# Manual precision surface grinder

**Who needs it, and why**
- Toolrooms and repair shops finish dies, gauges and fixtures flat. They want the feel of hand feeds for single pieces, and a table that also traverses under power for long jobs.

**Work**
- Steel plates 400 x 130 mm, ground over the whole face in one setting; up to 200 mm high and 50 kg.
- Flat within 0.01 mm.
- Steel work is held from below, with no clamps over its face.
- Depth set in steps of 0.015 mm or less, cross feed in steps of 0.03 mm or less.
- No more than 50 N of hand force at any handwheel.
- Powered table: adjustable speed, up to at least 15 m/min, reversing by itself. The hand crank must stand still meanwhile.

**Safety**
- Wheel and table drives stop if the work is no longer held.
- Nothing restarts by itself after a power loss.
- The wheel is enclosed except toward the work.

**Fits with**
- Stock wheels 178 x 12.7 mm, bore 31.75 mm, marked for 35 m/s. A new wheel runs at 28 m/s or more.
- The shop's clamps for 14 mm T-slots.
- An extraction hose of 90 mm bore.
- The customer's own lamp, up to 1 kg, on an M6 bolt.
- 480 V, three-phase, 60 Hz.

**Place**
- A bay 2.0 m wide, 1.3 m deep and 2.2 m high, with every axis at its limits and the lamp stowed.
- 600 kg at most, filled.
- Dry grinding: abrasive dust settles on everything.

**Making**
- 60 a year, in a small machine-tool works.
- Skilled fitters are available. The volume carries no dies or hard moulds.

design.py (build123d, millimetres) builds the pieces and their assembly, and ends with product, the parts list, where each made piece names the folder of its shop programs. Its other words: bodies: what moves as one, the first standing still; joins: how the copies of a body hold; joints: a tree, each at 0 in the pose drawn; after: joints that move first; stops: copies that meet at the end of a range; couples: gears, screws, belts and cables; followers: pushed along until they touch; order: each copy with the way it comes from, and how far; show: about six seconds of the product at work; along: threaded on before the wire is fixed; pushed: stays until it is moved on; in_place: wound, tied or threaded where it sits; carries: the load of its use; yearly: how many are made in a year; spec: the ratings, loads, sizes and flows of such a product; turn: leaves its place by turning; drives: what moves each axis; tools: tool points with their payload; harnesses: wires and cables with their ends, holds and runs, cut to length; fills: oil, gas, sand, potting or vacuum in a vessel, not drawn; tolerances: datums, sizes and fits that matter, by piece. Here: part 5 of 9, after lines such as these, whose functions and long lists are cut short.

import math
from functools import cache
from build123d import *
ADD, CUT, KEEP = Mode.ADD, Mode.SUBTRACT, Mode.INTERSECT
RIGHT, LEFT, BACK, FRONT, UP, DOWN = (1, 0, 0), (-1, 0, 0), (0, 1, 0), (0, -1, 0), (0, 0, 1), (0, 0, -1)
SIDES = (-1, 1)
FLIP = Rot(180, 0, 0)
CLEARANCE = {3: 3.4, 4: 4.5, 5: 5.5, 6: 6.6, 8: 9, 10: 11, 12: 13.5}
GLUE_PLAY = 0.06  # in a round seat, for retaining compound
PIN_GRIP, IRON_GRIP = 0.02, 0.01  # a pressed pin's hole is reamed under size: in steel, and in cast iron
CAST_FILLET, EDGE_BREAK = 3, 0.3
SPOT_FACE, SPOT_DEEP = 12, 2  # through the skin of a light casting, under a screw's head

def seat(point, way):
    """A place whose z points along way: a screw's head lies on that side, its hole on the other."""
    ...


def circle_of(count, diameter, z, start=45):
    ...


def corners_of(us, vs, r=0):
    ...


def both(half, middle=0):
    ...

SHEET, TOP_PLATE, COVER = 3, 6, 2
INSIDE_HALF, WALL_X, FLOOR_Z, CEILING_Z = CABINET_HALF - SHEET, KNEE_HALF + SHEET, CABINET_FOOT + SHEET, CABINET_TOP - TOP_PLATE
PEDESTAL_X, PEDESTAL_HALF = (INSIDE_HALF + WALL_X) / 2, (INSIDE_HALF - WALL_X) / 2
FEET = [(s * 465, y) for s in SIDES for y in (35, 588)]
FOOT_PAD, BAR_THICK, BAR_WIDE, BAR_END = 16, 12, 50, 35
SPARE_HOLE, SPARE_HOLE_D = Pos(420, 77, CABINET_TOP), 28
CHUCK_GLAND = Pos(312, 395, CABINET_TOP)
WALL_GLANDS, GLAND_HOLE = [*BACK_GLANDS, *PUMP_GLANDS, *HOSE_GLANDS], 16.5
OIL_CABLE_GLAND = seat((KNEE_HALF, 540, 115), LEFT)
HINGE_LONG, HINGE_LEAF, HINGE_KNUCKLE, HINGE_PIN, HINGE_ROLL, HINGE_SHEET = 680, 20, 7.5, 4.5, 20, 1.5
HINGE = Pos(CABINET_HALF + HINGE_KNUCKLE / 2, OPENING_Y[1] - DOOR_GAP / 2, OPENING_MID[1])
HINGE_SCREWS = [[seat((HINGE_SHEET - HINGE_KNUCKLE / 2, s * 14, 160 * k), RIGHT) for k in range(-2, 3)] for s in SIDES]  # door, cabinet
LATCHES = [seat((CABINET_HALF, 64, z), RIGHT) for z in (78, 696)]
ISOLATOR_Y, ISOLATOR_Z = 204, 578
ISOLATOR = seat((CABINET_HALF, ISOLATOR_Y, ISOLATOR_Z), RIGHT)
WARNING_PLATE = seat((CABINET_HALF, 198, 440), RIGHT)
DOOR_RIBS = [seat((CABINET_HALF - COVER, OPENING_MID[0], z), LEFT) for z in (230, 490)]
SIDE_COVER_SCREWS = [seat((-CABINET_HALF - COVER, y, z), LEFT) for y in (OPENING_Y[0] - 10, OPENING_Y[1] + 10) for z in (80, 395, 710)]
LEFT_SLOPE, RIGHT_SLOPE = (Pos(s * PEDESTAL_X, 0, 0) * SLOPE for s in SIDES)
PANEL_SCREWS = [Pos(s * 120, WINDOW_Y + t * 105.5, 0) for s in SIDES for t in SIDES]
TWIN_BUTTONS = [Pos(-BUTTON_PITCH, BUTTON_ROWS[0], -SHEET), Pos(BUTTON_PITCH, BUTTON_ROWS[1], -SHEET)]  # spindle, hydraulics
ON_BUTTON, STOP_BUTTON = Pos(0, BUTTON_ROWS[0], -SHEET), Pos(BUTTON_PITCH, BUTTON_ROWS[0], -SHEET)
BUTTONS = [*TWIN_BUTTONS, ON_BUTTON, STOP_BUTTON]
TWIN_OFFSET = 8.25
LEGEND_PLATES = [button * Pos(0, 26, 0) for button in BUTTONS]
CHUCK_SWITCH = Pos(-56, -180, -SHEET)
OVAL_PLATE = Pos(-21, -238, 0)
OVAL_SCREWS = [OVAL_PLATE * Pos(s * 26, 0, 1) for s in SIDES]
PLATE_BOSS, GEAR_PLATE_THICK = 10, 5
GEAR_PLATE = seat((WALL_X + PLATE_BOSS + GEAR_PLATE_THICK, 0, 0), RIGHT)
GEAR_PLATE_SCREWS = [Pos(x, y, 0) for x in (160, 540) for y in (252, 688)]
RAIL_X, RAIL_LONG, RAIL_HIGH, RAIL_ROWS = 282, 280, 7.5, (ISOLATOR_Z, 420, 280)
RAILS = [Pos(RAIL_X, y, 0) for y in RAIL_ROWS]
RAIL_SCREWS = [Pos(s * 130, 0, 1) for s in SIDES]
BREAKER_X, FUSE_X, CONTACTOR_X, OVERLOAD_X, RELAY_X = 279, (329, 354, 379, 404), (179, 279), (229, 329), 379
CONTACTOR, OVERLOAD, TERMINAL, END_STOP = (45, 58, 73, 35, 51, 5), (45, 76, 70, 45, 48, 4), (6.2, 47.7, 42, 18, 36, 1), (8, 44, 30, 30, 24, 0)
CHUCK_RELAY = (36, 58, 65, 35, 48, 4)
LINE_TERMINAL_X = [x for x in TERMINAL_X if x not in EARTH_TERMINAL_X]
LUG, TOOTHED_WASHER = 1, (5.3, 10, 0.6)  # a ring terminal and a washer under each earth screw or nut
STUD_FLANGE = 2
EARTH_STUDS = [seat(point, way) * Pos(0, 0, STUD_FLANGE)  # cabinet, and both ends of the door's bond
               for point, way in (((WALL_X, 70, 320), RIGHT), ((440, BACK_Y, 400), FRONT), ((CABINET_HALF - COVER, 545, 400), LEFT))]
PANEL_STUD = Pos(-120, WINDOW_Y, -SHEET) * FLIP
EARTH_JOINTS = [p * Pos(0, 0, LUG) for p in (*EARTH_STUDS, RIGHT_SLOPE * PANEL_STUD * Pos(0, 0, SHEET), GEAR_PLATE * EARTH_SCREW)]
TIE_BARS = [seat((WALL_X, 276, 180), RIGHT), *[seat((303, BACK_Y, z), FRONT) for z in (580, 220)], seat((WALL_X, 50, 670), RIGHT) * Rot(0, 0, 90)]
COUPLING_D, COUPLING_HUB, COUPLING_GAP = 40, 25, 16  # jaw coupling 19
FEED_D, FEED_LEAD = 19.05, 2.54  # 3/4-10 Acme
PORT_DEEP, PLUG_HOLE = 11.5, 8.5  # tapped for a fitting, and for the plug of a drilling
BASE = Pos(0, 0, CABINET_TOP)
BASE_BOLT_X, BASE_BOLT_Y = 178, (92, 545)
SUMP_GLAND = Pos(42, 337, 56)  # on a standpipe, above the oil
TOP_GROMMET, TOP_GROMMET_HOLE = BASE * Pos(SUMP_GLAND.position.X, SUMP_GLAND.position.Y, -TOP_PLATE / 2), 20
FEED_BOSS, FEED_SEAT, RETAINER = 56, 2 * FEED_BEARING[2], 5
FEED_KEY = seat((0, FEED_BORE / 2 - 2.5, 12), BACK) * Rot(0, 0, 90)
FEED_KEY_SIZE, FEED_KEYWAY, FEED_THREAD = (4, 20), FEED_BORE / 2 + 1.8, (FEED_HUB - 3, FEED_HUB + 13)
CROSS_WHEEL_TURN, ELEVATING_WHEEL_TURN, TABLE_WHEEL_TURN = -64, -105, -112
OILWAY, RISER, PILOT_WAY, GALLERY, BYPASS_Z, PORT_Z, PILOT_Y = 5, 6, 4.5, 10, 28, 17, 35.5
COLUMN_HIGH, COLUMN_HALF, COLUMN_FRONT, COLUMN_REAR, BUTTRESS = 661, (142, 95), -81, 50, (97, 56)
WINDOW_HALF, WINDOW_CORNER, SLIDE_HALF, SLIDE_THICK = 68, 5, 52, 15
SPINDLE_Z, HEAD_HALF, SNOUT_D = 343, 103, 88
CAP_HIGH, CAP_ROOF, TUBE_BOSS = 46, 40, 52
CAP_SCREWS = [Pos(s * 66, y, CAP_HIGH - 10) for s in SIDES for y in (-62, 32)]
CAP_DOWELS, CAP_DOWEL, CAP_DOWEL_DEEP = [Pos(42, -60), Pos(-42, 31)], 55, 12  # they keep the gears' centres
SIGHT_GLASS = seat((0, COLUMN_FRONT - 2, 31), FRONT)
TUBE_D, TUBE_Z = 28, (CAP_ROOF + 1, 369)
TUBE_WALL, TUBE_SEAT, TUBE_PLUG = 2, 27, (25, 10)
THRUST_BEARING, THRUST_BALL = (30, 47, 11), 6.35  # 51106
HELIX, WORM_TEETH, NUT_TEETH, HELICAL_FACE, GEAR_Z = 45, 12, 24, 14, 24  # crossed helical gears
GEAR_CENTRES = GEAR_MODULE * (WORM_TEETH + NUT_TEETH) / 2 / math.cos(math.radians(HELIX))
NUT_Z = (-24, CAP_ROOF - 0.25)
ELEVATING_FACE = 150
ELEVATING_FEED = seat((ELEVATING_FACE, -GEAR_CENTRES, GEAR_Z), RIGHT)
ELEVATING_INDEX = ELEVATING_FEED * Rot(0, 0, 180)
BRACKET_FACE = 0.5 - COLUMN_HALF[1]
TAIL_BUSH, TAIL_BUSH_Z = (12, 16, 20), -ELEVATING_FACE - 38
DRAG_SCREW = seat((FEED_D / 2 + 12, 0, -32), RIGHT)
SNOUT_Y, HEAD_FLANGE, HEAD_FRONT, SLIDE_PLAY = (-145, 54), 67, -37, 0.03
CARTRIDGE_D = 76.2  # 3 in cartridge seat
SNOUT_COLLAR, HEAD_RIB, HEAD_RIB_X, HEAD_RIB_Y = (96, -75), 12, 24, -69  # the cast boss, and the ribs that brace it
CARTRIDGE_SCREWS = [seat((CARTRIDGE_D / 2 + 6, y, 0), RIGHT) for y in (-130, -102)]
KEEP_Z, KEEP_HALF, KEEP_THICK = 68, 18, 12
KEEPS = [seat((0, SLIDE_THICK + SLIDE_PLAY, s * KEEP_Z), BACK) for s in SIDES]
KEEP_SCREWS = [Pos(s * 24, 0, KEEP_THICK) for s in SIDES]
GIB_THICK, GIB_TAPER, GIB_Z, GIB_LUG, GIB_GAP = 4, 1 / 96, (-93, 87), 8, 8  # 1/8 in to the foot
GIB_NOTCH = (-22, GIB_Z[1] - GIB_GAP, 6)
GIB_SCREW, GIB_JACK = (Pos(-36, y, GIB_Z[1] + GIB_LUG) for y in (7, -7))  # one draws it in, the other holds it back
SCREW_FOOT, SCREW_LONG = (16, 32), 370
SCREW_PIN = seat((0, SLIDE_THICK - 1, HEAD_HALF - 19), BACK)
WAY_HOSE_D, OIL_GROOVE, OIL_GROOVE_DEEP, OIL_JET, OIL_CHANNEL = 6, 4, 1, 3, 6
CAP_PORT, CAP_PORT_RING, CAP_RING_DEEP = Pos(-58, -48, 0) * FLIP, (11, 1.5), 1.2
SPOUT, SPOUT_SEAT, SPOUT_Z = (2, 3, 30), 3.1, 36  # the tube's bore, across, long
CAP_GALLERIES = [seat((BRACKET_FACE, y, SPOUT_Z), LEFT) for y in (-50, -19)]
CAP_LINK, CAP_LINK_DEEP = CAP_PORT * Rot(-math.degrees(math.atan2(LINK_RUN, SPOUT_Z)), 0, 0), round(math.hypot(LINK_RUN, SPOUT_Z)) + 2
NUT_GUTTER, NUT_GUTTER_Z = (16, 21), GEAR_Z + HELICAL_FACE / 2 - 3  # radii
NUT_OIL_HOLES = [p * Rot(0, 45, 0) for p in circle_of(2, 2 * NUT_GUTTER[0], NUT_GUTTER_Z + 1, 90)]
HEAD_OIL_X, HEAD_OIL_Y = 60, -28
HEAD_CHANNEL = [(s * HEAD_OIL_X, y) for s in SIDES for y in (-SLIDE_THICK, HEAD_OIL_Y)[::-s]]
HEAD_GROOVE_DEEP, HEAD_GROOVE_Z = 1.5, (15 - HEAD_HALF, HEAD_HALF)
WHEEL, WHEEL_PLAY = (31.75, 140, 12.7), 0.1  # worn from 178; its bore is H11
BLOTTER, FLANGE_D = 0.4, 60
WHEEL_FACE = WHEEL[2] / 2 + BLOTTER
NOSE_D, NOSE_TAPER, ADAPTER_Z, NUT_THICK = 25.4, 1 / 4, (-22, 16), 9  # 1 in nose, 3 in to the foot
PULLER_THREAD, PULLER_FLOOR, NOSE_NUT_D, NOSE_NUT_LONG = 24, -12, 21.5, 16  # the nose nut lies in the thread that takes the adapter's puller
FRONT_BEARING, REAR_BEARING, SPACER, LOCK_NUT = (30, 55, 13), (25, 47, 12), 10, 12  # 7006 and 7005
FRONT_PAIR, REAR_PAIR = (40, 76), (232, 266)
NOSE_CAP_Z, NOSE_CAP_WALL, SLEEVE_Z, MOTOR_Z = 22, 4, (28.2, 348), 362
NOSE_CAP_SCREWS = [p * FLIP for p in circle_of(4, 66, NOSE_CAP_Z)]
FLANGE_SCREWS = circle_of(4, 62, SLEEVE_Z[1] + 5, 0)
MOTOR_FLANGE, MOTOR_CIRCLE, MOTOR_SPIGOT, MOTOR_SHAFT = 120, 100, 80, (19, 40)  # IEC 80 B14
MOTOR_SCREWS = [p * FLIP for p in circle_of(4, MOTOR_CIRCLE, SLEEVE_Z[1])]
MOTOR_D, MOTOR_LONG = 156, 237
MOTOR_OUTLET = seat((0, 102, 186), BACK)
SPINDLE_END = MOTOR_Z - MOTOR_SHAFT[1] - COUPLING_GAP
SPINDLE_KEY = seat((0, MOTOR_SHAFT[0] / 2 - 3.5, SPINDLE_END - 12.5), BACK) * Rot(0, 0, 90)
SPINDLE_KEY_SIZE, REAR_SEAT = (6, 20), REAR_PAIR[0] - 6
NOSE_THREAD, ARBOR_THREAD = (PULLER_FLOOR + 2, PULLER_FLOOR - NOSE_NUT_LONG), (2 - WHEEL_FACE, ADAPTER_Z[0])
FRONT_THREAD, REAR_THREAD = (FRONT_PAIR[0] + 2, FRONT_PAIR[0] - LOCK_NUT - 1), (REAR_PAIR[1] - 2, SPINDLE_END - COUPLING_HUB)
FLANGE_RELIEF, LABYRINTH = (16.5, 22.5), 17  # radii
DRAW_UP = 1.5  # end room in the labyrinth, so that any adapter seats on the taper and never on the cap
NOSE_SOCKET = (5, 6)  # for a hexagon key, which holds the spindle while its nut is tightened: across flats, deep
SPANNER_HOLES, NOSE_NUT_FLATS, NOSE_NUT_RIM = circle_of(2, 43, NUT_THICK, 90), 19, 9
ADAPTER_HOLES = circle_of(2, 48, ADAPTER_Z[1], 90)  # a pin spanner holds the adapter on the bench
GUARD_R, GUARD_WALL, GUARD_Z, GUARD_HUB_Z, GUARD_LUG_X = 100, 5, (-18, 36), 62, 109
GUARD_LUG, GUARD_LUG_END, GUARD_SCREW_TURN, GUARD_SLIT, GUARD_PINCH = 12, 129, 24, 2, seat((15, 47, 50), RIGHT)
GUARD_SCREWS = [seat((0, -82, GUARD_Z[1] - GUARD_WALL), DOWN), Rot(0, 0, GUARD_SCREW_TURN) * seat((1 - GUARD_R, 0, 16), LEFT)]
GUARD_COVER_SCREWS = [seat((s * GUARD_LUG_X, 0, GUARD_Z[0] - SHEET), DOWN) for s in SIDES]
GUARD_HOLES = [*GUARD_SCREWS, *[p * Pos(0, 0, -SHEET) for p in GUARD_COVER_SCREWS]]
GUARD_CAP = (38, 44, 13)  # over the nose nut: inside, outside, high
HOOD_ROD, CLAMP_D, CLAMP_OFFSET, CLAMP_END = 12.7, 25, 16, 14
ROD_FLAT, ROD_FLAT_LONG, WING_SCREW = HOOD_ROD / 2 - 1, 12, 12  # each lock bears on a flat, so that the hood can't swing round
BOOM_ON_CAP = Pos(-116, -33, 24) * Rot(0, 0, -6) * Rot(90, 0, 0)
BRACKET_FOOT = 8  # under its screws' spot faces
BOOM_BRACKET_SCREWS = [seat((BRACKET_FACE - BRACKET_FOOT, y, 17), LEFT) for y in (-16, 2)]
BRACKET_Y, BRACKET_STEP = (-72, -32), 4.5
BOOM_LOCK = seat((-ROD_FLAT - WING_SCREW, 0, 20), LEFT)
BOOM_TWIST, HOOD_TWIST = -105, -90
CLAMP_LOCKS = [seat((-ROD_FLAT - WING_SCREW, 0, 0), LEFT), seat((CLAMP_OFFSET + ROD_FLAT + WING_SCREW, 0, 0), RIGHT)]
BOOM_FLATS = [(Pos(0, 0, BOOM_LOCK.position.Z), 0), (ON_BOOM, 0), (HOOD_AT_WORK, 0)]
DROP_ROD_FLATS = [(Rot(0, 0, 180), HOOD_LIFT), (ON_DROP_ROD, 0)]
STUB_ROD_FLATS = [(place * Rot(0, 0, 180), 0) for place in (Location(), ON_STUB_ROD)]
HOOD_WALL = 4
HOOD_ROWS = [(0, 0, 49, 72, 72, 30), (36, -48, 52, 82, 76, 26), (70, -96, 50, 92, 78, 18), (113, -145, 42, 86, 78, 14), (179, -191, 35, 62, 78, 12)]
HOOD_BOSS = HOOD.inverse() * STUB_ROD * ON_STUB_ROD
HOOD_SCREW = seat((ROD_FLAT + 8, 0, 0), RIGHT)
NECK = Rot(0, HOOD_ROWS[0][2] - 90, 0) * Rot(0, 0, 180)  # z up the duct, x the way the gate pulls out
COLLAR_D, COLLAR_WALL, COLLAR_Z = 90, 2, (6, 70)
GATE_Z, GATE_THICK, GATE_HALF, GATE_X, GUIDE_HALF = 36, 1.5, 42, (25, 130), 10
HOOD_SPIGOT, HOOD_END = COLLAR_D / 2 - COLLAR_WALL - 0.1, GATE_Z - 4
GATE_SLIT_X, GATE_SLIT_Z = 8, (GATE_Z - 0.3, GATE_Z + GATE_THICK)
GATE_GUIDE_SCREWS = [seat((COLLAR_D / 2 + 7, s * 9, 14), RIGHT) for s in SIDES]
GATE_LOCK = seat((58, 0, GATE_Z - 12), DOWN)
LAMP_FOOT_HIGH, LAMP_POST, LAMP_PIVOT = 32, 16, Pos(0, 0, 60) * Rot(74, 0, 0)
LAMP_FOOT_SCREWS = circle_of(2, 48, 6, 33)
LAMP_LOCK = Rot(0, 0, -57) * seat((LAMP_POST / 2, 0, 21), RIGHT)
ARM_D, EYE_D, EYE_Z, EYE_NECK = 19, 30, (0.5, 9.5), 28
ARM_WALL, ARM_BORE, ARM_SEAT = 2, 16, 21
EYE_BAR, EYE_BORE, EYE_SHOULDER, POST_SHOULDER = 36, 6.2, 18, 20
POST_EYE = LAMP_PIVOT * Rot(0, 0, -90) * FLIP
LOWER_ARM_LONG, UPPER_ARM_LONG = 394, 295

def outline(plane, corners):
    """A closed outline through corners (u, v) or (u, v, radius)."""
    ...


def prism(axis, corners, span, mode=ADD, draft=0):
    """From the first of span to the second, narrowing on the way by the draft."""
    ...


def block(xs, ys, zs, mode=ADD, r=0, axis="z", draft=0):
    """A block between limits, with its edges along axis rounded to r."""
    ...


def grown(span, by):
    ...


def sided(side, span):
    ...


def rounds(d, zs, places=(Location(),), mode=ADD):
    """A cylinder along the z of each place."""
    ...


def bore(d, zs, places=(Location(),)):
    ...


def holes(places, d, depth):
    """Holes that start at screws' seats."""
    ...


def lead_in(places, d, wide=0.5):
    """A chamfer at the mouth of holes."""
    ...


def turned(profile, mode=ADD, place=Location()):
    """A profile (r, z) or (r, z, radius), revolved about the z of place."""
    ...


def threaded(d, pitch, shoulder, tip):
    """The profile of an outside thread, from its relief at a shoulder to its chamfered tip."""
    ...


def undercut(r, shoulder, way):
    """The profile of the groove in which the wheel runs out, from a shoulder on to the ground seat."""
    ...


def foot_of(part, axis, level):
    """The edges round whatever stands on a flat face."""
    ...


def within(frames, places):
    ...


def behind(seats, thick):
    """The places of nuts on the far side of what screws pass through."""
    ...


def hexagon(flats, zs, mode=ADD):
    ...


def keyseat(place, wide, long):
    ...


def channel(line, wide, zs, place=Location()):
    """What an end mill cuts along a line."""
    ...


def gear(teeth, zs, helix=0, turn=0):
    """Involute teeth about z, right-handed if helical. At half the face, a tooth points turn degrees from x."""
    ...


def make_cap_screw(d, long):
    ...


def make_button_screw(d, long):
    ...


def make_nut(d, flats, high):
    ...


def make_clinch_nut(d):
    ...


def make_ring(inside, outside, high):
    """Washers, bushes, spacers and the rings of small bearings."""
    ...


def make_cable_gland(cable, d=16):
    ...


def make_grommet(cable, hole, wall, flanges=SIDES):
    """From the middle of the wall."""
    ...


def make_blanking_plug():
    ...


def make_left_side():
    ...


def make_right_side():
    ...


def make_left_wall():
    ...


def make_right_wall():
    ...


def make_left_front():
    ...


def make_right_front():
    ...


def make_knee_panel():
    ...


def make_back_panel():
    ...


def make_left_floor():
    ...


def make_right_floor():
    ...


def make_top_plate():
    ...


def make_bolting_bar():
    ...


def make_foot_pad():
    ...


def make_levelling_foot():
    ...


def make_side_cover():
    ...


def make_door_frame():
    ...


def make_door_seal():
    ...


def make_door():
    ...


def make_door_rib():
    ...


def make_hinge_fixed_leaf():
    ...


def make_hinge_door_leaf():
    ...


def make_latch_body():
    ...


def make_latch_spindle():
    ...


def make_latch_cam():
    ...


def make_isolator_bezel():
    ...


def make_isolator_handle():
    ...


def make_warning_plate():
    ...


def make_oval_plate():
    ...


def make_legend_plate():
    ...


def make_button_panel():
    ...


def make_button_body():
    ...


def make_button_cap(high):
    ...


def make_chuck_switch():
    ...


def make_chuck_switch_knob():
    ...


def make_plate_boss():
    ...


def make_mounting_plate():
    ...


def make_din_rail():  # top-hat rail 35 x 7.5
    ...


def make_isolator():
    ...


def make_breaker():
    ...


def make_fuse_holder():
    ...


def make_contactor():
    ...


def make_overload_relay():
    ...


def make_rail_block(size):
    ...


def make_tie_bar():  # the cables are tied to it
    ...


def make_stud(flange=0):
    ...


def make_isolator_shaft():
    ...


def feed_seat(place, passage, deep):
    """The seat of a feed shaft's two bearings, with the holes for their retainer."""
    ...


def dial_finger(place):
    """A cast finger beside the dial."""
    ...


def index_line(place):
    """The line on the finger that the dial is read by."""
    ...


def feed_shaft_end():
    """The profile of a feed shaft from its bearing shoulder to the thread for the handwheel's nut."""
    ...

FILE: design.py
def cap_rooms(floor):
    """The rooms for the gears, and two pockets, from a floor at or under the cap's joint face."""
    with BuildPart() as rooms:
        turned([(0, floor), (33, floor), (33, 0), (31.5, CAP_ROOF, 3), (0, CAP_ROOF)])
        for xs, ys, roof in ((both(17), (-GEAR_CENTRES - 19, 0), CAP_ROOF), *[(sided(s, (42, 76)), (-9, 20), CAP_ROOF - 4) for s in SIDES]):
            block(xs, ys, (0, roof), r=8, draft=2)
            block(xs, ys, (0, floor), r=8)
        fillet(rooms.edges().filter_by_position(Axis.Z, *both(0.01, roof)), CAST_FILLET)
    return rooms.part


@cache
def cap_body():
    half = COLUMN_HALF[1]
    with BuildPart() as cap:
        for z in (0, CAP_HIGH):
            block(both(half), (COLUMN_FRONT, COLUMN_REAR), (GEAR_Z, z), r=9, draft=1)
        prism("x", [(COLUMN_FRONT - 1, 0), (COLUMN_FRONT - 1, CAP_HIGH + 1, 23), (COLUMN_REAR + 1, CAP_HIGH + 1, 14), (COLUMN_REAR + 1, 0)], both(half + 1), KEEP)
        prism("y", [(s * (half + 1), z, r) for s in SIDES for z, r in ((0, 0), (CAP_HIGH + 1, 18))[::s]], (COLUMN_FRONT - 1, COLUMN_REAR + 1), KEEP)
        turned([(0, half - ELEVATING_FACE - 12), (20, half - ELEVATING_FACE - 12), (FEED_BOSS / 2, -16), (FEED_BOSS / 2, 0), (0, 0)], place=ELEVATING_FEED)
        fillet(cap.edges(Select.NEW), CAST_FILLET / 2)
        dial_finger(ELEVATING_INDEX)
        turned([(0, CAP_HIGH), (TUBE_D / 2 + 6.5, CAP_HIGH), (TUBE_D / 2 + 6, TUBE_BOSS), (0, TUBE_BOSS)])
        fillet(foot_of(cap.part, Axis.Z, CAP_HIGH), CAST_FILLET)
        sight_boss((-14, 0))
    return cap.part


def sight_boss(zs):
    """Square below, so that it leaves the sand"""
    low = GEAR_Z - SIGHT_GLASS.position.Z - 6
    extrude(SIGHT_GLASS * outline(Plane.XY.offset(zs[0]), [(-13.5, low, 6), (13.5, low, 6), (12.5, 13, 12), (-12.5, 13, 12)]), zs[1] - zs[0], dir=FRONT)


def make_column_cap():
    with BuildPart() as cap:
        add(cap_body())
        add(cap_rooms(-1), mode=CUT)
        block((BRACKET_FACE - 1, BRACKET_FACE), (COLUMN_FRONT, COLUMN_REAR), (0, CAP_HIGH), CUT)  # faced for the boom's bracket
        bore(TUBE_SEAT, (0, TUBE_BOSS))
        feed_seat(ELEVATING_FEED, 29, ELEVATING_FACE)
        index_line(ELEVATING_INDEX)
        holes([ELEVATING_FEED], TAIL_BUSH[1], 4 - TAIL_BUSH_Z)
        bore(6, (-12, 8), [ELEVATING_FEED * DRAG_SCREW])
        holes([SIGHT_GLASS], 16, 12)
        holes([SIGHT_GLASS], 12, 30)
        holes(CAP_SCREWS, CLEARANCE[8], CAP_HIGH)
        bore(14, (0, 10), CAP_SCREWS)
        bore(6, (0, CAP_HIGH), CAP_DOWELS)
        holes(BOOM_BRACKET_SCREWS, 6, 24)
        # way oil
        holes([CAP_PORT], OILWAY, SPOUT_Z + 2)
        holes([CAP_PORT], CAP_PORT_RING[0] + 2 * CAP_PORT_RING[1], CAP_RING_DEEP)
        holes([CAP_LINK], OIL_GROOVE, CAP_LINK_DEEP)
        holes(CAP_GALLERIES, SPOUT_SEAT, -BRACKET_FACE)
        holes(CAP_GALLERIES, 6, PLUG_HOLE)
    return cap.part


def make_sight_glass():
    with BuildPart() as glass:
        turned([(0, -8), (8, -8), (8, 0), (12, 0), (12, 4, 1), (7, 4), (7, 2), (0, 2)])
    return glass.part


@cache
def make_oil_spout():
    return make_ring(*SPOUT)


def make_screw_tube():
    (foot, top), inside, spigot, (plug, deep) = TUBE_Z, TUBE_D / 2 - TUBE_WALL, (TUBE_SEAT - GLUE_PLAY) / 2, TUBE_PLUG
    with BuildPart() as tube:
        turned([(inside, foot), (spigot - 0.4, foot), (spigot, foot + 1), (spigot, TUBE_BOSS), (TUBE_D / 2, TUBE_BOSS), (TUBE_D / 2, top), (plug / 2, top),
                (plug / 2, top - deep - 1), (inside, top - deep - 1)])
    return tube.part


def make_tube_plug():
    spigot, deep = (TUBE_PLUG[0] - GLUE_PLAY) / 2, TUBE_PLUG[1]
    with BuildPart() as plug:
        turned([(0, -deep), (spigot - 0.5, -deep), (spigot, 1 - deep), (spigot, 0), (TUBE_D / 2, 0), (TUBE_D / 2, 2, 1), (0, 2)])
    return plug.part


def make_elevating_nut():  # a bronze nut with the helical wheel cut on it
    zs = both(HELICAL_FACE / 2, GEAR_Z)
    with BuildPart() as nut:
        gear(NUT_TEETH, zs, HELIX, -90 + 180 / NUT_TEETH)
        r = THRUST_BEARING[0] / 2
        turned([(0, NUT_Z[0]), (r - 1, NUT_Z[0]), (r - 0.025, NUT_Z[0] + 1), (r - 0.025, -6), (r + 0.006, -6), (r + 0.006, 0), (22, 0), (22, 5), (19, 5),
                (19, GEAR_Z), (NUT_GUTTER[0], GEAR_Z), (NUT_GUTTER[0], NUT_Z[1]), (0, NUT_Z[1])])
        turned(corners_of(NUT_GUTTER, (NUT_GUTTER_Z, NUT_Z[1])), CUT)
        bore(OIL_JET, (-12, 2), NUT_OIL_HOLES)
        bore(FEED_D, NUT_Z)
    return nut.part


def make_elevating_shaft():
    zs = both(HELICAL_FACE / 2, -ELEVATING_FACE)
    with BuildPart() as shaft:
        gear(WORM_TEETH, zs, HELIX, -ELEVATING_WHEEL_TURN)
        tail = TAIL_BUSH[0] / 2 - 0.02
        turned([(0, TAIL_BUSH_Z), (tail - 1, TAIL_BUSH_Z), (tail, TAIL_BUSH_Z + 1), (tail, zs[0] + 1), (FEED_D / 2, zs[0] + 1), *feed_shaft_end()])
        keyseat(FEED_KEY, *FEED_KEY_SIZE)
    return shaft.part


def make_elevating_screw():  # from the housing's top
    with BuildPart() as screw:
        foot, r = SCREW_FOOT[0] / 2 - 0.01, FEED_D / 2
        turned([(0, 2 - SCREW_FOOT[1]), (foot - 1, 2 - SCREW_FOOT[1]), (foot, 3 - SCREW_FOOT[1]), (foot, 0), (r - 0.5, 0), (r, 0.5), (r, SCREW_LONG - 1.5),
                (r - 1.5, SCREW_LONG), (0, SCREW_LONG)])
        holes([Pos(0, 0, -HEAD_HALF) * SCREW_PIN], 6, 30)
    return screw.part


def gib_face(*zs):
    """Points (x, z) of the tapered face between gib and housing."""
    return [(GIB_THICK - SLIDE_HALF + (z + HEAD_HALF) * GIB_TAPER, z) for z in zs]


@cache
def housing_web():
    """The boss and its four ribs as cast, on a skin of the flange's front."""
    r, front = SNOUT_COLLAR[0] / 2, SNOUT_COLLAR[1]
    with BuildPart() as web:
        for x in both(HEAD_RIB_X):
            block(both(HEAD_RIB / 2, x), (HEAD_FRONT, front), both(HEAD_HALF - 8), r=5, axis="y", draft=2)
        prism("x", [(HEAD_FRONT, -HEAD_HALF), (HEAD_RIB_Y, -r), (HEAD_RIB_Y, r), (HEAD_FRONT, HEAD_HALF)], both(HEAD_FLANGE), KEEP)
        turned([(0, front), (r, front), (r + 1, HEAD_FRONT), (0, HEAD_FRONT)], place=seat((0, 0, 0), BACK))
        fillet(web.edges(Select.NEW).filter_by(lambda edge: edge.bounding_box().size.Y > 1), CAST_FILLET + 1)
        block(both(HEAD_FLANGE), (HEAD_FRONT, HEAD_FRONT + 1), both(HEAD_HALF), r=6, axis="y")
        fillet(foot_of(web.part, Axis.Y, HEAD_FRONT), CAST_FILLET)
    return web.part


def make_spindle_housing():
    along = [seat((0, 0, 0), BACK)]
    with BuildPart() as housing:
        # flange and tongue that ride on the column's ways
        block(both(HEAD_FLANGE), (HEAD_FRONT, -SLIDE_THICK), both(HEAD_HALF), r=6, axis="y")
        right, (low, high) = SLIDE_HALF - SLIDE_PLAY, gib_face(-HEAD_HALF, GIB_NOTCH[1])
        prism("y", [(*low, 6), high, GIB_NOTCH, (GIB_NOTCH[0], HEAD_HALF), (right, HEAD_HALF, 6), (right, -HEAD_HALF, 6)], (-SLIDE_THICK, SLIDE_THICK + SLIDE_PLAY))
        add(housing_web())
        rounds(SNOUT_D, SNOUT_Y, along)
        chamfer(housing.edges().filter_by(GeomType.CIRCLE).group_by(Axis.Y)[0], 1.5)
        bore(CARTRIDGE_D, SNOUT_Y, along)
        holes(CARTRIDGE_SCREWS, 6, 8)
        holes([Pos(0, 0, HEAD_HALF)], *SCREW_FOOT)
        bore(6 - IRON_GRIP, (-32, 2), [SCREW_PIN])
        holes(within(KEEPS, KEEP_SCREWS), 8, KEEP_THICK + 18)
        holes([GIB_SCREW], 5, GIB_LUG + GIB_GAP + 15)
        channel(HEAD_CHANNEL, OIL_CHANNEL, (HEAD_HALF - 3, HEAD_HALF))
        for x in both(HEAD_OIL_X):  # oil grooves
            prism("z", [*[(u, -SLIDE_THICK) for u in both(HEAD_GROOVE_DEEP, x)], (x, -SLIDE_THICK - HEAD_GROOVE_DEEP)], HEAD_GROOVE_Z, CUT)
            turned([(0, 0), (HEAD_GROOVE_DEEP, 0), (0, HEAD_GROOVE_DEEP)], CUT, seat((x, -SLIDE_THICK, HEAD_GROOVE_Z[0]), FRONT))
    return housing.part


def make_gib():
    with BuildPart() as gib:
        low, high = gib_face(*GIB_Z)
        top = GIB_Z[1] + GIB_LUG
        prism("y", [low, (*high, 5.5), (-28, GIB_Z[1]), (-28, top), (-SLIDE_HALF, top), (-SLIDE_HALF, GIB_Z[0])], both(SLIDE_THICK - 0.5))
        holes([GIB_SCREW], CLEARANCE[5], GIB_LUG)
        holes([GIB_JACK], 5, GIB_LUG)
    return gib.part


@cache
def make_keep_plate():
    with BuildPart() as plate:
        block(both(HEAD_FLANGE), both(KEEP_HALF), (0, KEEP_THICK))
        holes(KEEP_SCREWS, CLEARANCE[8], KEEP_THICK)
    return plate.part


# ================================================================ spindle, wheel and guard
def nose_radius(z):
    return (NOSE_D - NOSE_TAPER * (ADAPTER_Z[1] - z)) / 2


def make_spindle_sleeve():
    start, end = SLEEVE_Z
    with BuildPart() as sleeve:
        r = CARTRIDGE_D / 2 - 0.01
        front, rear = FRONT_BEARING[1] / 2, REAR_BEARING[1] / 2
        turned([(front, start + 0.5), (front + 0.5, start), (r - 1, start), (r, start + 1), (r, end), (rear + 0.5, end), (rear, end - 0.5), (rear, REAR_SEAT),
                (rear + 0.5, REAR_SEAT - 2), (rear + 0.5, FRONT_PAIR[1]), (front, FRONT_PAIR[1])])
        holes(NOSE_CAP_SCREWS, 4, 20)
        holes(FLANGE_SCREWS, 5, 20)
    return sleeve.part


def make_spindle():
    small, tip = NOSE_THREAD
    front, rear, tail = FRONT_BEARING[0] / 2, REAR_BEARING[0] / 2, MOTOR_SHAFT[0] / 2
    with BuildPart() as spindle:
        turned([(0, tip), *threaded(12, 1.75, *NOSE_THREAD)[::-1], (nose_radius(small), small), (NOSE_D / 2, ADAPTER_Z[1]), (NOSE_D / 2, FRONT_THREAD[1]),
                *threaded(2 * front, 1.5, *FRONT_THREAD)[::-1], (front, FRONT_THREAD[0]), *undercut(front, FRONT_PAIR[1], -1)[::-1], (18, FRONT_PAIR[1]),
                (18, REAR_PAIR[0] - 6), (15.5, REAR_PAIR[0] - 3), (15.5, REAR_PAIR[0]), *undercut(rear, REAR_PAIR[0], 1), (rear, REAR_THREAD[0]),
                *threaded(2 * rear, 1.5, *REAR_THREAD), (tail, REAR_THREAD[1]), (tail, SPINDLE_END - 1), (tail - 1, SPINDLE_END), (0, SPINDLE_END)])
        keyseat(SPINDLE_KEY, *SPINDLE_KEY_SIZE)
        flats, deep = NOSE_SOCKET
        bore(flats, (tip, tip + deep + 1.5))
        hexagon(flats + 0.1, (tip, tip + deep), CUT)
    return spindle.part


def inner_spacer(shaft, outside):
    with BuildPart() as ring:
        add(make_ring(shaft + 0.05, outside, SPACER))
        lead_in([FLIP, Pos(0, 0, SPACER)], shaft + 0.05)
    return ring.part


def make_front_inner_spacer():
    return inner_spacer(FRONT_BEARING[0], 37)


def make_front_outer_spacer():
    return make_ring(47, FRONT_BEARING[1] - 0.05, SPACER)


def make_rear_inner_spacer():
    return inner_spacer(REAR_BEARING[0], 31)


def make_rear_outer_spacer():
    return make_ring(40, REAR_BEARING[1] - 0.05, SPACER)


def make_nose_cap():  # clamps the outer rings, and forms a labyrinth with spindle and adapter
    with BuildPart() as cap:
        spigot, face = FRONT_BEARING[1] / 2 - 0.03, SLEEVE_Z[0] - 0.2
        gap, lip = NOSE_D / 2 + 0.3, ADAPTER_Z[1] + DRAW_UP
        turned([(gap, lip), (LABYRINTH, lip), (LABYRINTH, NOSE_CAP_Z), (38, NOSE_CAP_Z), (38, face), (spigot, face), (spigot, FRONT_PAIR[0] - 0.5),
                (spigot - 0.5, FRONT_PAIR[0]), (23.5, FRONT_PAIR[0]), (23.5, NOSE_CAP_Z + NOSE_CAP_WALL), (gap, NOSE_CAP_Z + NOSE_CAP_WALL)])
        holes(NOSE_CAP_SCREWS, CLEARANCE[4], 8)
    return cap.part


def make_motor_flange():  # IEC 80 B14 bell
    with BuildPart() as flange:
        spigot, face, inside = REAR_BEARING[1] / 2 - 0.015, SLEEVE_Z[1], COUPLING_D / 2 + 1
        turned([(inside, face - 5), (spigot - 0.5, face - 5), (spigot, face - 4.5), (spigot, face), (MOTOR_FLANGE / 2, face), (MOTOR_FLANGE / 2, MOTOR_Z),
                (MOTOR_SPIGOT / 2, MOTOR_Z), (MOTOR_SPIGOT / 2, MOTOR_Z - 3.5), (inside, MOTOR_Z - 3.5)])
        holes(FLANGE_SCREWS, CLEARANCE[5], 5)
        bore(9.5, (0, 9), FLANGE_SCREWS)
        holes(MOTOR_SCREWS, CLEARANCE[6], MOTOR_Z - face)
    return flange.part


def make_spindle_motor():
    r = MOTOR_D / 2
    with BuildPart() as motor:
        turned([(0, -3), (MOTOR_SPIGOT / 2, -3), (MOTOR_SPIGOT / 2, 0), (MOTOR_FLANGE / 2, 0), (MOTOR_FLANGE / 2, 14), (r, 26, 6), (r, MOTOR_LONG, 24), (0, MOTOR_LONG)])
        block(both(36), (50, MOTOR_OUTLET.position.Y), (130, 210), r=8, axis="y")  # terminal box
        rounds(22, (0, 28), [MOTOR_OUTLET])
        bore(6, (0, 12), circle_of(4, MOTOR_CIRCLE, 0))
        bore(MOTOR_SHAFT[0] + 0.2, (-3, 220))
    return motor.part


def make_wheel_adapter():  # 31.75 arbor
    front, back = ADAPTER_Z
    with BuildPart() as adapter:
        arbor = WHEEL[0] / 2 - 0.02
        skirt = NOSE_CAP_Z - DRAW_UP
        turned([(nose_radius(front), front), *threaded(30, 1.5, *ARBOR_THREAD)[::-1], (arbor, ARBOR_THREAD[0]), (arbor, WHEEL_FACE), (FLANGE_D / 2, WHEEL_FACE),
                (FLANGE_D / 2, back - 2), (FLANGE_D / 2 - 2, back), (20, back), (20, skirt), (LABYRINTH + 0.4, skirt), (LABYRINTH + 0.4, back), (NOSE_D / 2, back)])
        turned(corners_of(FLANGE_RELIEF, both(0.5, WHEEL_FACE)), CUT)
        bore(PULLER_THREAD, (front, PULLER_FLOOR))
        holes(ADAPTER_HOLES, 5, 4)
    return adapter.part


def make_wheel_nut():
    with BuildPart() as nut:
        turned([(15, 0.5), (FLANGE_RELIEF[1], 0.5), (FLANGE_RELIEF[1], 0), (FLANGE_D / 2, 0), (FLANGE_D / 2, NUT_THICK - 3), (FLANGE_D / 2 - 3, NUT_THICK), (15, NUT_THICK)])
        holes(SPANNER_HOLES, 5, 5)
    return nut.part


def make_nose_nut():
    r = NOSE_NUT_D / 2
    with BuildPart() as nut:
        turned([(6, 0), (r, 0), (r, NOSE_NUT_LONG, 1), (6, NOSE_NUT_LONG)])
        for s in SIDES:
            block(sided(s, (NOSE_NUT_FLATS / 2, r + 1)), both(r), (NOSE_NUT_RIM, NOSE_NUT_LONG), CUT)
    return nut.part


def guard_hub(floor):
    with BuildPart() as hub:
        turned([(0, floor), (48.5, floor), (47.5, GUARD_HUB_Z), (0, GUARD_HUB_Z)])
        block(both(GUARD_PINCH.position.X + 1), (36, 57), (floor, GUARD_HUB_Z), r=3, draft=1.5)
        fillet(hub.edges(Select.NEW).filter_by_position(Axis.Z, floor + 1, GUARD_HUB_Z - 1), CAST_FILLET)
    return hub.part


def guard_casting():  # passes a 178 wheel, but stops a 203; y points down
    front, back = GUARD_Z
    with BuildPart() as guard:
        inside, floor = GUARD_R - GUARD_WALL, back - GUARD_WALL
        turned([(0, back + 3), (48, back + 3), (48.5, back, 3), (GUARD_R - 1, back, 8), (GUARD_R, front), (inside, front), (inside - 1.5, floor, 4), (0, floor)],
               place=Rot(0, 0, -90))
        prism("z", [(-2 * GUARD_R, 46), (0, 46), (0, 17), (2 * GUARD_R, 17), (2 * GUARD_R, 2 * GUARD_R), (-2 * GUARD_R, 2 * GUARD_R)], (back + 3, front), CUT, 1.5)
        for s in SIDES:  # lugs for a front cover
            block(sided(s, (inside + 1, GUARD_LUG_END)), both(18), (front, front + GUARD_LUG), r=2, draft=2)
            fillet(min(guard.edges(Select.NEW).group_by(Axis.Z)[-1], key=lambda edge: abs(edge.center().X)), CAST_FILLET)  # at the lug's root
        add(guard_hub(floor))
    return guard.part


def make_wheel_guard():
    with BuildPart() as guard:
        add(guard_casting())
        bore(CARTRIDGE_D, (GUARD_Z[0], GUARD_HUB_Z))
        block(both(GUARD_SLIT / 2), (0, GUARD_R), (GUARD_Z[0], GUARD_HUB_Z), CUT)
        holes([GUARD_PINCH], 6, 40)
        holes([GUARD_PINCH], CLEARANCE[6], 15)
        bore(11, (0, 30), [GUARD_PINCH, GUARD_SCREWS[1]])
        holes(GUARD_HOLES, 6, GUARD_LUG)
    return guard.part


def make_guard_cover():  # closes the guard's front; y points down
    front = GUARD_Z[0]
    with BuildPart() as cover:
        half = [(GUARD_R, -GUARD_R, 75), (GUARD_R, -18, 0), (GUARD_LUG_END, -18, 5), (GUARD_LUG_END, 18, 5), (88, 46, 8)]
        prism("z", half + [(-x, y, r) for x, y, r in half[::-1]], (front, front - SHEET))
        bore(GUARD_CAP[0], (front - SHEET, front))
        holes(GUARD_COVER_SCREWS, CLEARANCE[6], SHEET)
    return cover.part


def make_guard_cover_cap():  # from the cover's face
    inside, outside, high = GUARD_CAP
    with BuildPart() as cap:
        turned([(inside / 2, 0), (outside / 2, 0), (outside / 2, high, 2), (0, high), (0, high - SHEET), (inside / 2, high - SHEET)])
    return cap.part


# ================================================================ dust hood
def boom_bracket_casting():
    face = BRACKET_FACE
    with BuildPart() as bracket:
        prism("y", [(face, 42), (face - 21, 41, 3), (face - 38, 32, 3), (face - 38, 14, 3), (face - 13, -15, 3), (face, -16)], BRACKET_Y)
        block((face, face - 40), BRACKET_Y, both(60), KEEP, axis="x", draft=1.5)
        block((face, face - BRACKET_FOOT - SPOT_DEEP), (BRACKET_Y[1] - 5, 12), (2, 36), r=3, axis="x", draft=2)
        fillet(bracket.edges(Select.NEW).filter_by_position(Axis.X, face - BRACKET_FOOT - SPOT_DEEP - 1, face - 1), CAST_FILLET)
    return bracket.part


def make_boom_bracket():
    with BuildPart() as bracket:
        add(boom_bracket_casting())
        block(both(BRACKET_STEP, BRACKET_FACE), grown(BRACKET_Y, 1), (-20, 1), CUT)  # clears the column
        bore(HOOD_ROD + 0.1, (-10, 50), [BOOM_ON_CAP])
        holes([BOOM_ON_CAP * BOOM_LOCK], 5, 13)
        holes(BOOM_BRACKET_SCREWS, CLEARANCE[6], BRACKET_FOOT)
        bore(SPOT_FACE, (0, SPOT_DEEP), BOOM_BRACKET_SCREWS)
    return bracket.part


def hood_rod(zs, flats):
    with BuildPart() as rod:
        rounds(HOOD_ROD, zs)
        chamfer(rod.edges().filter_by(GeomType.CIRCLE), 1)
        for place, slide in flats:
            with Locations(place * Pos(-ROD_FLAT, 0, slide / 2)):
                Box(HOOD_ROD, HOOD_ROD, ROD_FLAT_LONG + slide, align=(Align.MAX, Align.CENTER, Align.CENTER), mode=CUT)
    return rod.part


def make_boom():
    return hood_rod((0, 336), BOOM_FLATS)


def make_drop_rod():
    return hood_rod((-22, 305), DROP_ROD_FLATS)


def make_stub_rod():
    return hood_rod((-18, 190), STUB_ROD_FLATS)


def rod_clamp_blank():
    with BuildPart() as blank:
        rounds(CLAMP_D, (-CLAMP_END, CLAMP_OFFSET + CLAMP_END), [seat((0, 0, 0), RIGHT)])
        chamfer(blank.edges().filter_by(GeomType.CIRCLE), 1.5)
    return blank.part


def clamp_holes(twist):
    return [Location(), Pos(CLAMP_OFFSET, 0, 0) * Rot(twist, 0, 0)]


def rod_clamp(twist):
    with BuildPart() as clamp:
        add(rod_clamp_blank())
        bore(HOOD_ROD + 0.1, both(15), clamp_holes(twist))
        holes(CLAMP_LOCKS, 5, 14)
    return clamp.part


def make_boom_clamp():
    return rod_clamp(BOOM_TWIST)


def make_hood_clamp():
    return rod_clamp(HOOD_TWIST)


def hood_section(x, z, fall, deep, wide, corner):
    """Top and bottom have their draft from the parting in the middle."""
    edge = deep / 2 - wide / 2 * math.tan(math.radians(2))
    half = [(edge, -wide / 2, corner), (deep / 2, 0, 0), (edge, wide / 2, corner)]
    return outline(Plane(Pos(x, 0, z) * Rot(0, 90 + fall, 0)), half + [(-u, -v, r) for u, v, r in half]).face().outer_wire()


def hood_body(wall):
    sections = []
    for x, z, fall, deep, wide, corner in HOOD_ROWS:
        sections.append(hood_section(x, z, fall, deep - 2 * wall, wide - 2 * wall, corner - wall))
    return Solid.make_loft(sections)


def hood_outside():
    with BuildPart() as hood:
        add(hood_body(0))
        x, y, z = HOOD_BOSS.position
        turned([(0, -y + 18), (18, -y + 18, 17), (20, -12, 12), (0, -12)], place=seat((x, 0, z), FRONT))  # the boss runs to the parting
        fillet(hood.edges(Select.NEW), CAST_FILLET)
        turned([(0, -2), (30, -2), (47, 1), (47, COLLAR_Z[0]), (HOOD_SPIGOT, COLLAR_Z[0]), (HOOD_SPIGOT, HOOD_END), (0, HOOD_END)], place=NECK)
        fillet(hood.edges(Select.NEW), CAST_FILLET)
    return hood.part


def hood_inside():
    with BuildPart() as room:
        add(hood_body(HOOD_WALL))
        turned([(0, 0), (34.5, 0), (36, HOOD_END), (0, HOOD_END)], place=NECK)
    return room.part


def make_dust_hood():
    with BuildPart() as hood:
        add(hood_outside())
        add(hood_inside(), mode=CUT)
        bore(HOOD_ROD + 0.1, both(40), [HOOD_BOSS])
        bore(6, (-9, 6), [HOOD_BOSS * HOOD_SCREW])
        holes(within(NECK, GATE_GUIDE_SCREWS), 5, 22)
    return hood.part


def make_hood_collar():
    with BuildPart() as collar:
        rounds(COLLAR_D, COLLAR_Z)
        bore(COLLAR_D - 2 * COLLAR_WALL, COLLAR_Z)
        block((GATE_SLIT_X, COLLAR_D), both(COLLAR_D), GATE_SLIT_Z, CUT)
        holes(GATE_GUIDE_SCREWS, CLEARANCE[5], 12)
    return collar.part

def gate_guide_casting():
    r, end = COLLAR_D / 2, GATE_X[1]
    with BuildPart() as guide:
        block((r, end + 6), both(GUIDE_HALF), (GATE_Z, GATE_Z - 11), draft=2)
        prism("y", [(r, GATE_Z - 11), (end + 6, GATE_Z - 5), (end + 6, GATE_Z - 11)], both(GUIDE_HALF), CUT)
        block((end, end + 6), both(GUIDE_HALF), (GATE_Z, GATE_Z + 10), draft=2)
        block((r - 7, r + 8.5), both(2 * GUIDE_HALF), (GATE_Z, COLLAR_Z[0] + 1), draft=2)
        fillet(guide.edges(Select.NEW).filter_by_position(Axis.Z, COLLAR_Z[0], GATE_Z - 1), CAST_FILLET)
    return guide.part


def make_gate_guide():
    with BuildPart() as guide:
        add(gate_guide_casting())
        bore(10, (0, 3), GATE_GUIDE_SCREWS)
        bore(COLLAR_D, COLLAR_Z)
        holes(GATE_GUIDE_SCREWS, CLEARANCE[5], 9)
        holes([GATE_LOCK], 5, 12)
    return guide.part


def make_gate_blade():
    with BuildPart() as blade:
        zs, middle = (GATE_Z, GATE_Z + GATE_THICK), GATE_X[0] + GATE_HALF
        prism("z", [(middle, -GATE_HALF), (GATE_X[1], -GATE_HALF, 8), (GATE_X[1], GATE_HALF, 8), (middle, GATE_HALF)], zs)
        rounds(2 * GATE_HALF, zs, [Pos(middle, 0, 0)])
    return blade.part


# ================================================================ lamp arm
def make_lamp_foot():
    with BuildPart() as foot:
        turned([(LAMP_POST / 2, 0), (31, 0), (31, 6, 1), (17, 6, 1), (17, LAMP_FOOT_HIGH, 2), (LAMP_POST / 2, LAMP_FOOT_HIGH)])
        holes(LAMP_FOOT_SCREWS, CLEARANCE[6], 6)
        bore(6, (-2, 12), [LAMP_LOCK])
    return foot.part


def lamp_post_blank():
    r = LAMP_POST / 2 - 0.03
    with BuildPart() as blank:
        turned([(0, 4), (r - 1, 4), (r, 5), (r, LAMP_FOOT_HIGH), (14, LAMP_FOOT_HIGH), (14, 45), (EYE_BAR / 2, 52), (EYE_BAR / 2, 76), (0, 76)])
    return blank.part


def eye_room(shoulder):
    """What the mill leaves of a turned head: a flat eye about z, and all that lies beyond its shoulder along x."""
    with BuildPart() as room:
        rounds(EYE_D, EYE_Z)
        block((0, shoulder), both(EYE_D / 2), EYE_Z)
        block((shoulder, 80), both(40), both(40))
        bore(EYE_BORE, EYE_Z)
    return room.part


def make_lamp_post():
    with BuildPart() as post:
        add(lamp_post_blank())
        add(POST_EYE * eye_room(POST_SHOULDER), mode=KEEP)
    return post.part


def arm_eye_blank():
    spigot, end = (ARM_BORE - GLUE_PLAY) / 2, EYE_NECK + ARM_SEAT - 1
    with BuildPart() as blank:
        turned([(0, -EYE_D / 2 - 1), (EYE_BAR / 2, -EYE_D / 2 - 1), (EYE_BAR / 2, 3), (ARM_D / 2, EYE_SHOULDER - 1), (ARM_D / 2, EYE_NECK), (spigot, EYE_NECK),
                (spigot, end - 2), (spigot - 1, end), (0, end)], place=seat((0, 0, 0), RIGHT))
    return blank.part


@cache
def make_arm_eye():
    with BuildPart() as eye:
        add(arm_eye_blank())
        add(eye_room(EYE_SHOULDER), mode=KEEP)
    return eye.part


def arm_tube(centres):
    long = centres - 2 * EYE_NECK
    with BuildPart() as tube:
        add(make_ring(ARM_D - 2 * ARM_WALL, ARM_D, long))
        holes([FLIP, Pos(0, 0, long)], ARM_BORE, ARM_SEAT)
    return tube.part


def make_lower_arm():
    return arm_tube(LOWER_ARM_LONG)


def make_upper_arm():
    return arm_tube(UPPER_ARM_LONG)


if __name__ == "__main__":
    assembly = Compound(children=[
        # cabinet
        Location() * make_back_panel(),  # Back panel-1
        Location() * make_left_side(),  # Left side-1
        Location() * make_right_side(),  # Right side-1
        Location() * make_left_wall(),  # Left wall-1
        Location() * make_right_wall(),  # Right wall-1
        Pos(-PEDESTAL_X, 0, 0) * make_left_front(),  # Left front-1
        Pos(PEDESTAL_X, 0, 0) * make_right_front(),  # Right front-1
        Location() * make_knee_panel(),  # Knee panel-1
        Location() * make_left_floor(),  # Left floor-1
        Location() * make_right_floor(),  # Right floor-1
        Location() * make_top_plate(),  # Top plate-1
        *[Pos(s * BASE_BOLT_X, 0, CEILING_Z) * make_bolting_bar() for s in SIDES],  # Bolting bar
        *[Pos(x, y, FLOOR_Z) * make_foot_pad() for x, y in FEET],  # Foot pad
        *[Pos(x, y, 0) * make_levelling_foot() for x, y in FEET],  # Levelling foot
        *[Pos(x, y, FLOOR_Z + FOOT_PAD) * make_nut(16, 24, 14.8) for x, y in FEET],  # Foot nut
        Location() * make_side_cover(),  # Side cover-1
        *[p * make_button_screw(5, 8) for p in SIDE_COVER_SCREWS],  # Side cover screw
        *[p * make_clinch_nut(5) for p in behind(SIDE_COVER_SCREWS, COVER + SHEET)],  # Side cover nut
        SPARE_HOLE * make_blanking_plug(),  # Blanking plug-1
        Location() * make_door_frame(),  # Door frame-1
        Location() * make_door_seal(),  # Door seal-1
        Location() * make_door(),  # Door-1
        *[p * make_door_rib() for p in DOOR_RIBS],  # Door rib
        HINGE * make_hinge_fixed_leaf(),  # Hinge fixed leaf-1
        HINGE * make_hinge_door_leaf(),  # Hinge door leaf-1
        *[HINGE * p * make_button_screw(4, 8) for leaf in HINGE_SCREWS for p in leaf],  # Hinge screw
        *[HINGE * p * make_clinch_nut(4) for leaf, thick in zip(HINGE_SCREWS, (COVER, SHEET)) for p in behind(leaf, HINGE_SHEET + thick)],  # Hinge nut
        *[p * make_latch_body() for p in LATCHES],  # Latch body
        *[p * make_nut(10, 14, 3) for p in behind(LATCHES, COVER)],  # Latch nut
        *[p * make_latch_spindle() for p in LATCHES],  # Latch spindle
        *[p * make_latch_cam() for p in LATCHES],  # Latch cam
        ISOLATOR * Pos(0, 0, -COVER) * FLIP * make_nut(30, 36, 6),  # Isolator nut-1
        ISOLATOR * make_isolator_bezel(),  # Isolator bezel-1
        ISOLATOR * make_isolator_handle(),  # Isolator handle-1
        WARNING_PLATE * make_warning_plate(),  # Warning plate-1
        LEFT_SLOPE * OVAL_PLATE * make_oval_plate(),  # Oval plate-1
        *[LEFT_SLOPE * p * make_button_screw(3, 6) for p in OVAL_SCREWS],  # Oval plate screw
        CHUCK_GLAND * make_cable_gland(8),  # Chuck gland-1
        *[p * make_cable_gland(10) for p in WALL_GLANDS],  # Wall gland
        *[p * make_nut(16, 22, 5) for p in behind(WALL_GLANDS, SHEET)],  # Gland nut
        *[p * make_cable_gland(6, 12) for p in (OIL_CABLE_GLAND, BASE * SUMP_GLAND)],  # Small gland
        OIL_CABLE_GLAND * Pos(0, 0, -SHEET) * FLIP * make_nut(12, 17, 5),  # Small gland nut-1
        TOP_GROMMET * make_grommet(8, TOP_GROMMET_HOLE, TOP_PLATE, (-1,)),  # Top grommet-1
        *[p * make_tie_bar() for p in TIE_BARS],  # Tie bar
        *[p * make_stud(STUD_FLANGE) for p in EARTH_STUDS],  # Earth stud
        RIGHT_SLOPE * PANEL_STUD * make_stud(),  # Panel stud-1
        *[p * make_ring(*TOOTHED_WASHER) for p in EARTH_JOINTS],  # Earth washer
        *[p * Pos(0, 0, TOOTHED_WASHER[2]) * make_nut(5, 8, 4.7) for p in EARTH_JOINTS[:-1]],  # Earth nut

        # controls and switchgear
        RIGHT_SLOPE * make_button_panel(),  # Button panel-1
        *[RIGHT_SLOPE * p * make_button_screw(5, 10) for p in PANEL_SCREWS],  # Panel screw
        *[RIGHT_SLOPE * p * make_clinch_nut(5) for p in behind(PANEL_SCREWS, 2 * SHEET)],  # Panel nut
        *[RIGHT_SLOPE * p * make_button_body() for p in TWIN_BUTTONS],  # Twin button
        *[RIGHT_SLOPE * p * Pos(0, -TWIN_OFFSET, 0) * make_button_cap(15.5) for p in TWIN_BUTTONS],  # Start key
        *[RIGHT_SLOPE * p * Pos(0, TWIN_OFFSET, 0) * make_button_cap(15.5) for p in TWIN_BUTTONS],  # Stop key
        *[RIGHT_SLOPE * p * make_legend_plate() for p in LEGEND_PLATES],  # Legend plate
        RIGHT_SLOPE * ON_BUTTON * make_button_body(),  # Control button-1
        RIGHT_SLOPE * ON_BUTTON * make_button_cap(32),  # Control key-1
        RIGHT_SLOPE * STOP_BUTTON * make_button_body(),  # Master stop button-1
        RIGHT_SLOPE * STOP_BUTTON * make_button_cap(32),  # Master stop key-1
        RIGHT_SLOPE * CHUCK_SWITCH * make_chuck_switch(),  # Chuck switch-1
        RIGHT_SLOPE * CHUCK_SWITCH * make_chuck_switch_knob(),  # Chuck switch knob-1
        *[RIGHT_SLOPE * p * make_nut(22, 27, 6) for p in behind(BUTTONS, SHEET)],  # Button nut
        RIGHT_SLOPE * CHUCK_SWITCH * Pos(0, 0, -SHEET) * FLIP * make_nut(16, 20, 4),  # Chuck switch nut-1
        *[GEAR_PLATE * p * make_plate_boss() for p in behind(GEAR_PLATE_SCREWS, GEAR_PLATE_THICK)],  # Plate boss
        GEAR_PLATE * make_mounting_plate(),  # Mounting plate-1
        *[GEAR_PLATE * p * make_cap_screw(6, 12) for p in GEAR_PLATE_SCREWS],  # Mounting plate screw
        *[GEAR_PLATE * p * make_din_rail() for p in RAILS],  # DIN rail
        *[GEAR_PLATE * p * make_button_screw(5, 8) for p in within(RAILS, RAIL_SCREWS)],  # DIN rail screw
        GEAR_PLATE * Pos(ISOLATOR_Y, ISOLATOR_Z) * make_isolator(),  # Isolator-1
        GEAR_PLATE * Pos(ISOLATOR_Y, ISOLATOR_Z) * make_isolator_shaft(),  # Isolator shaft-1
        GEAR_PLATE * Pos(BREAKER_X, RAIL_ROWS[0]) * make_breaker(),  # Breaker-1
        *[GEAR_PLATE * Pos(x, RAIL_ROWS[0]) * make_fuse_holder() for x in FUSE_X[:-1]],  # Fuse holder
        GEAR_PLATE * Pos(FUSE_X[-1], RAIL_ROWS[0]) * make_fuse_holder(),  # Chuck fuse holder-1
        *[GEAR_PLATE * Pos(x, RAIL_ROWS[1]) * make_contactor() for x in CONTACTOR_X],  # Contactor
        *[GEAR_PLATE * Pos(x, RAIL_ROWS[1]) * make_overload_relay() for x in OVERLOAD_X],  # Overload relay
        GEAR_PLATE * Pos(RELAY_X, RAIL_ROWS[1]) * make_contactor(),  # Control relay-1
        GEAR_PLATE * Pos(RELAY_X, RAIL_ROWS[2]) * make_rail_block(CHUCK_RELAY),  # Chuck relay-1
        *[GEAR_PLATE * Pos(x, RAIL_ROWS[2]) * make_rail_block(TERMINAL) for x in LINE_TERMINAL_X],  # Terminal
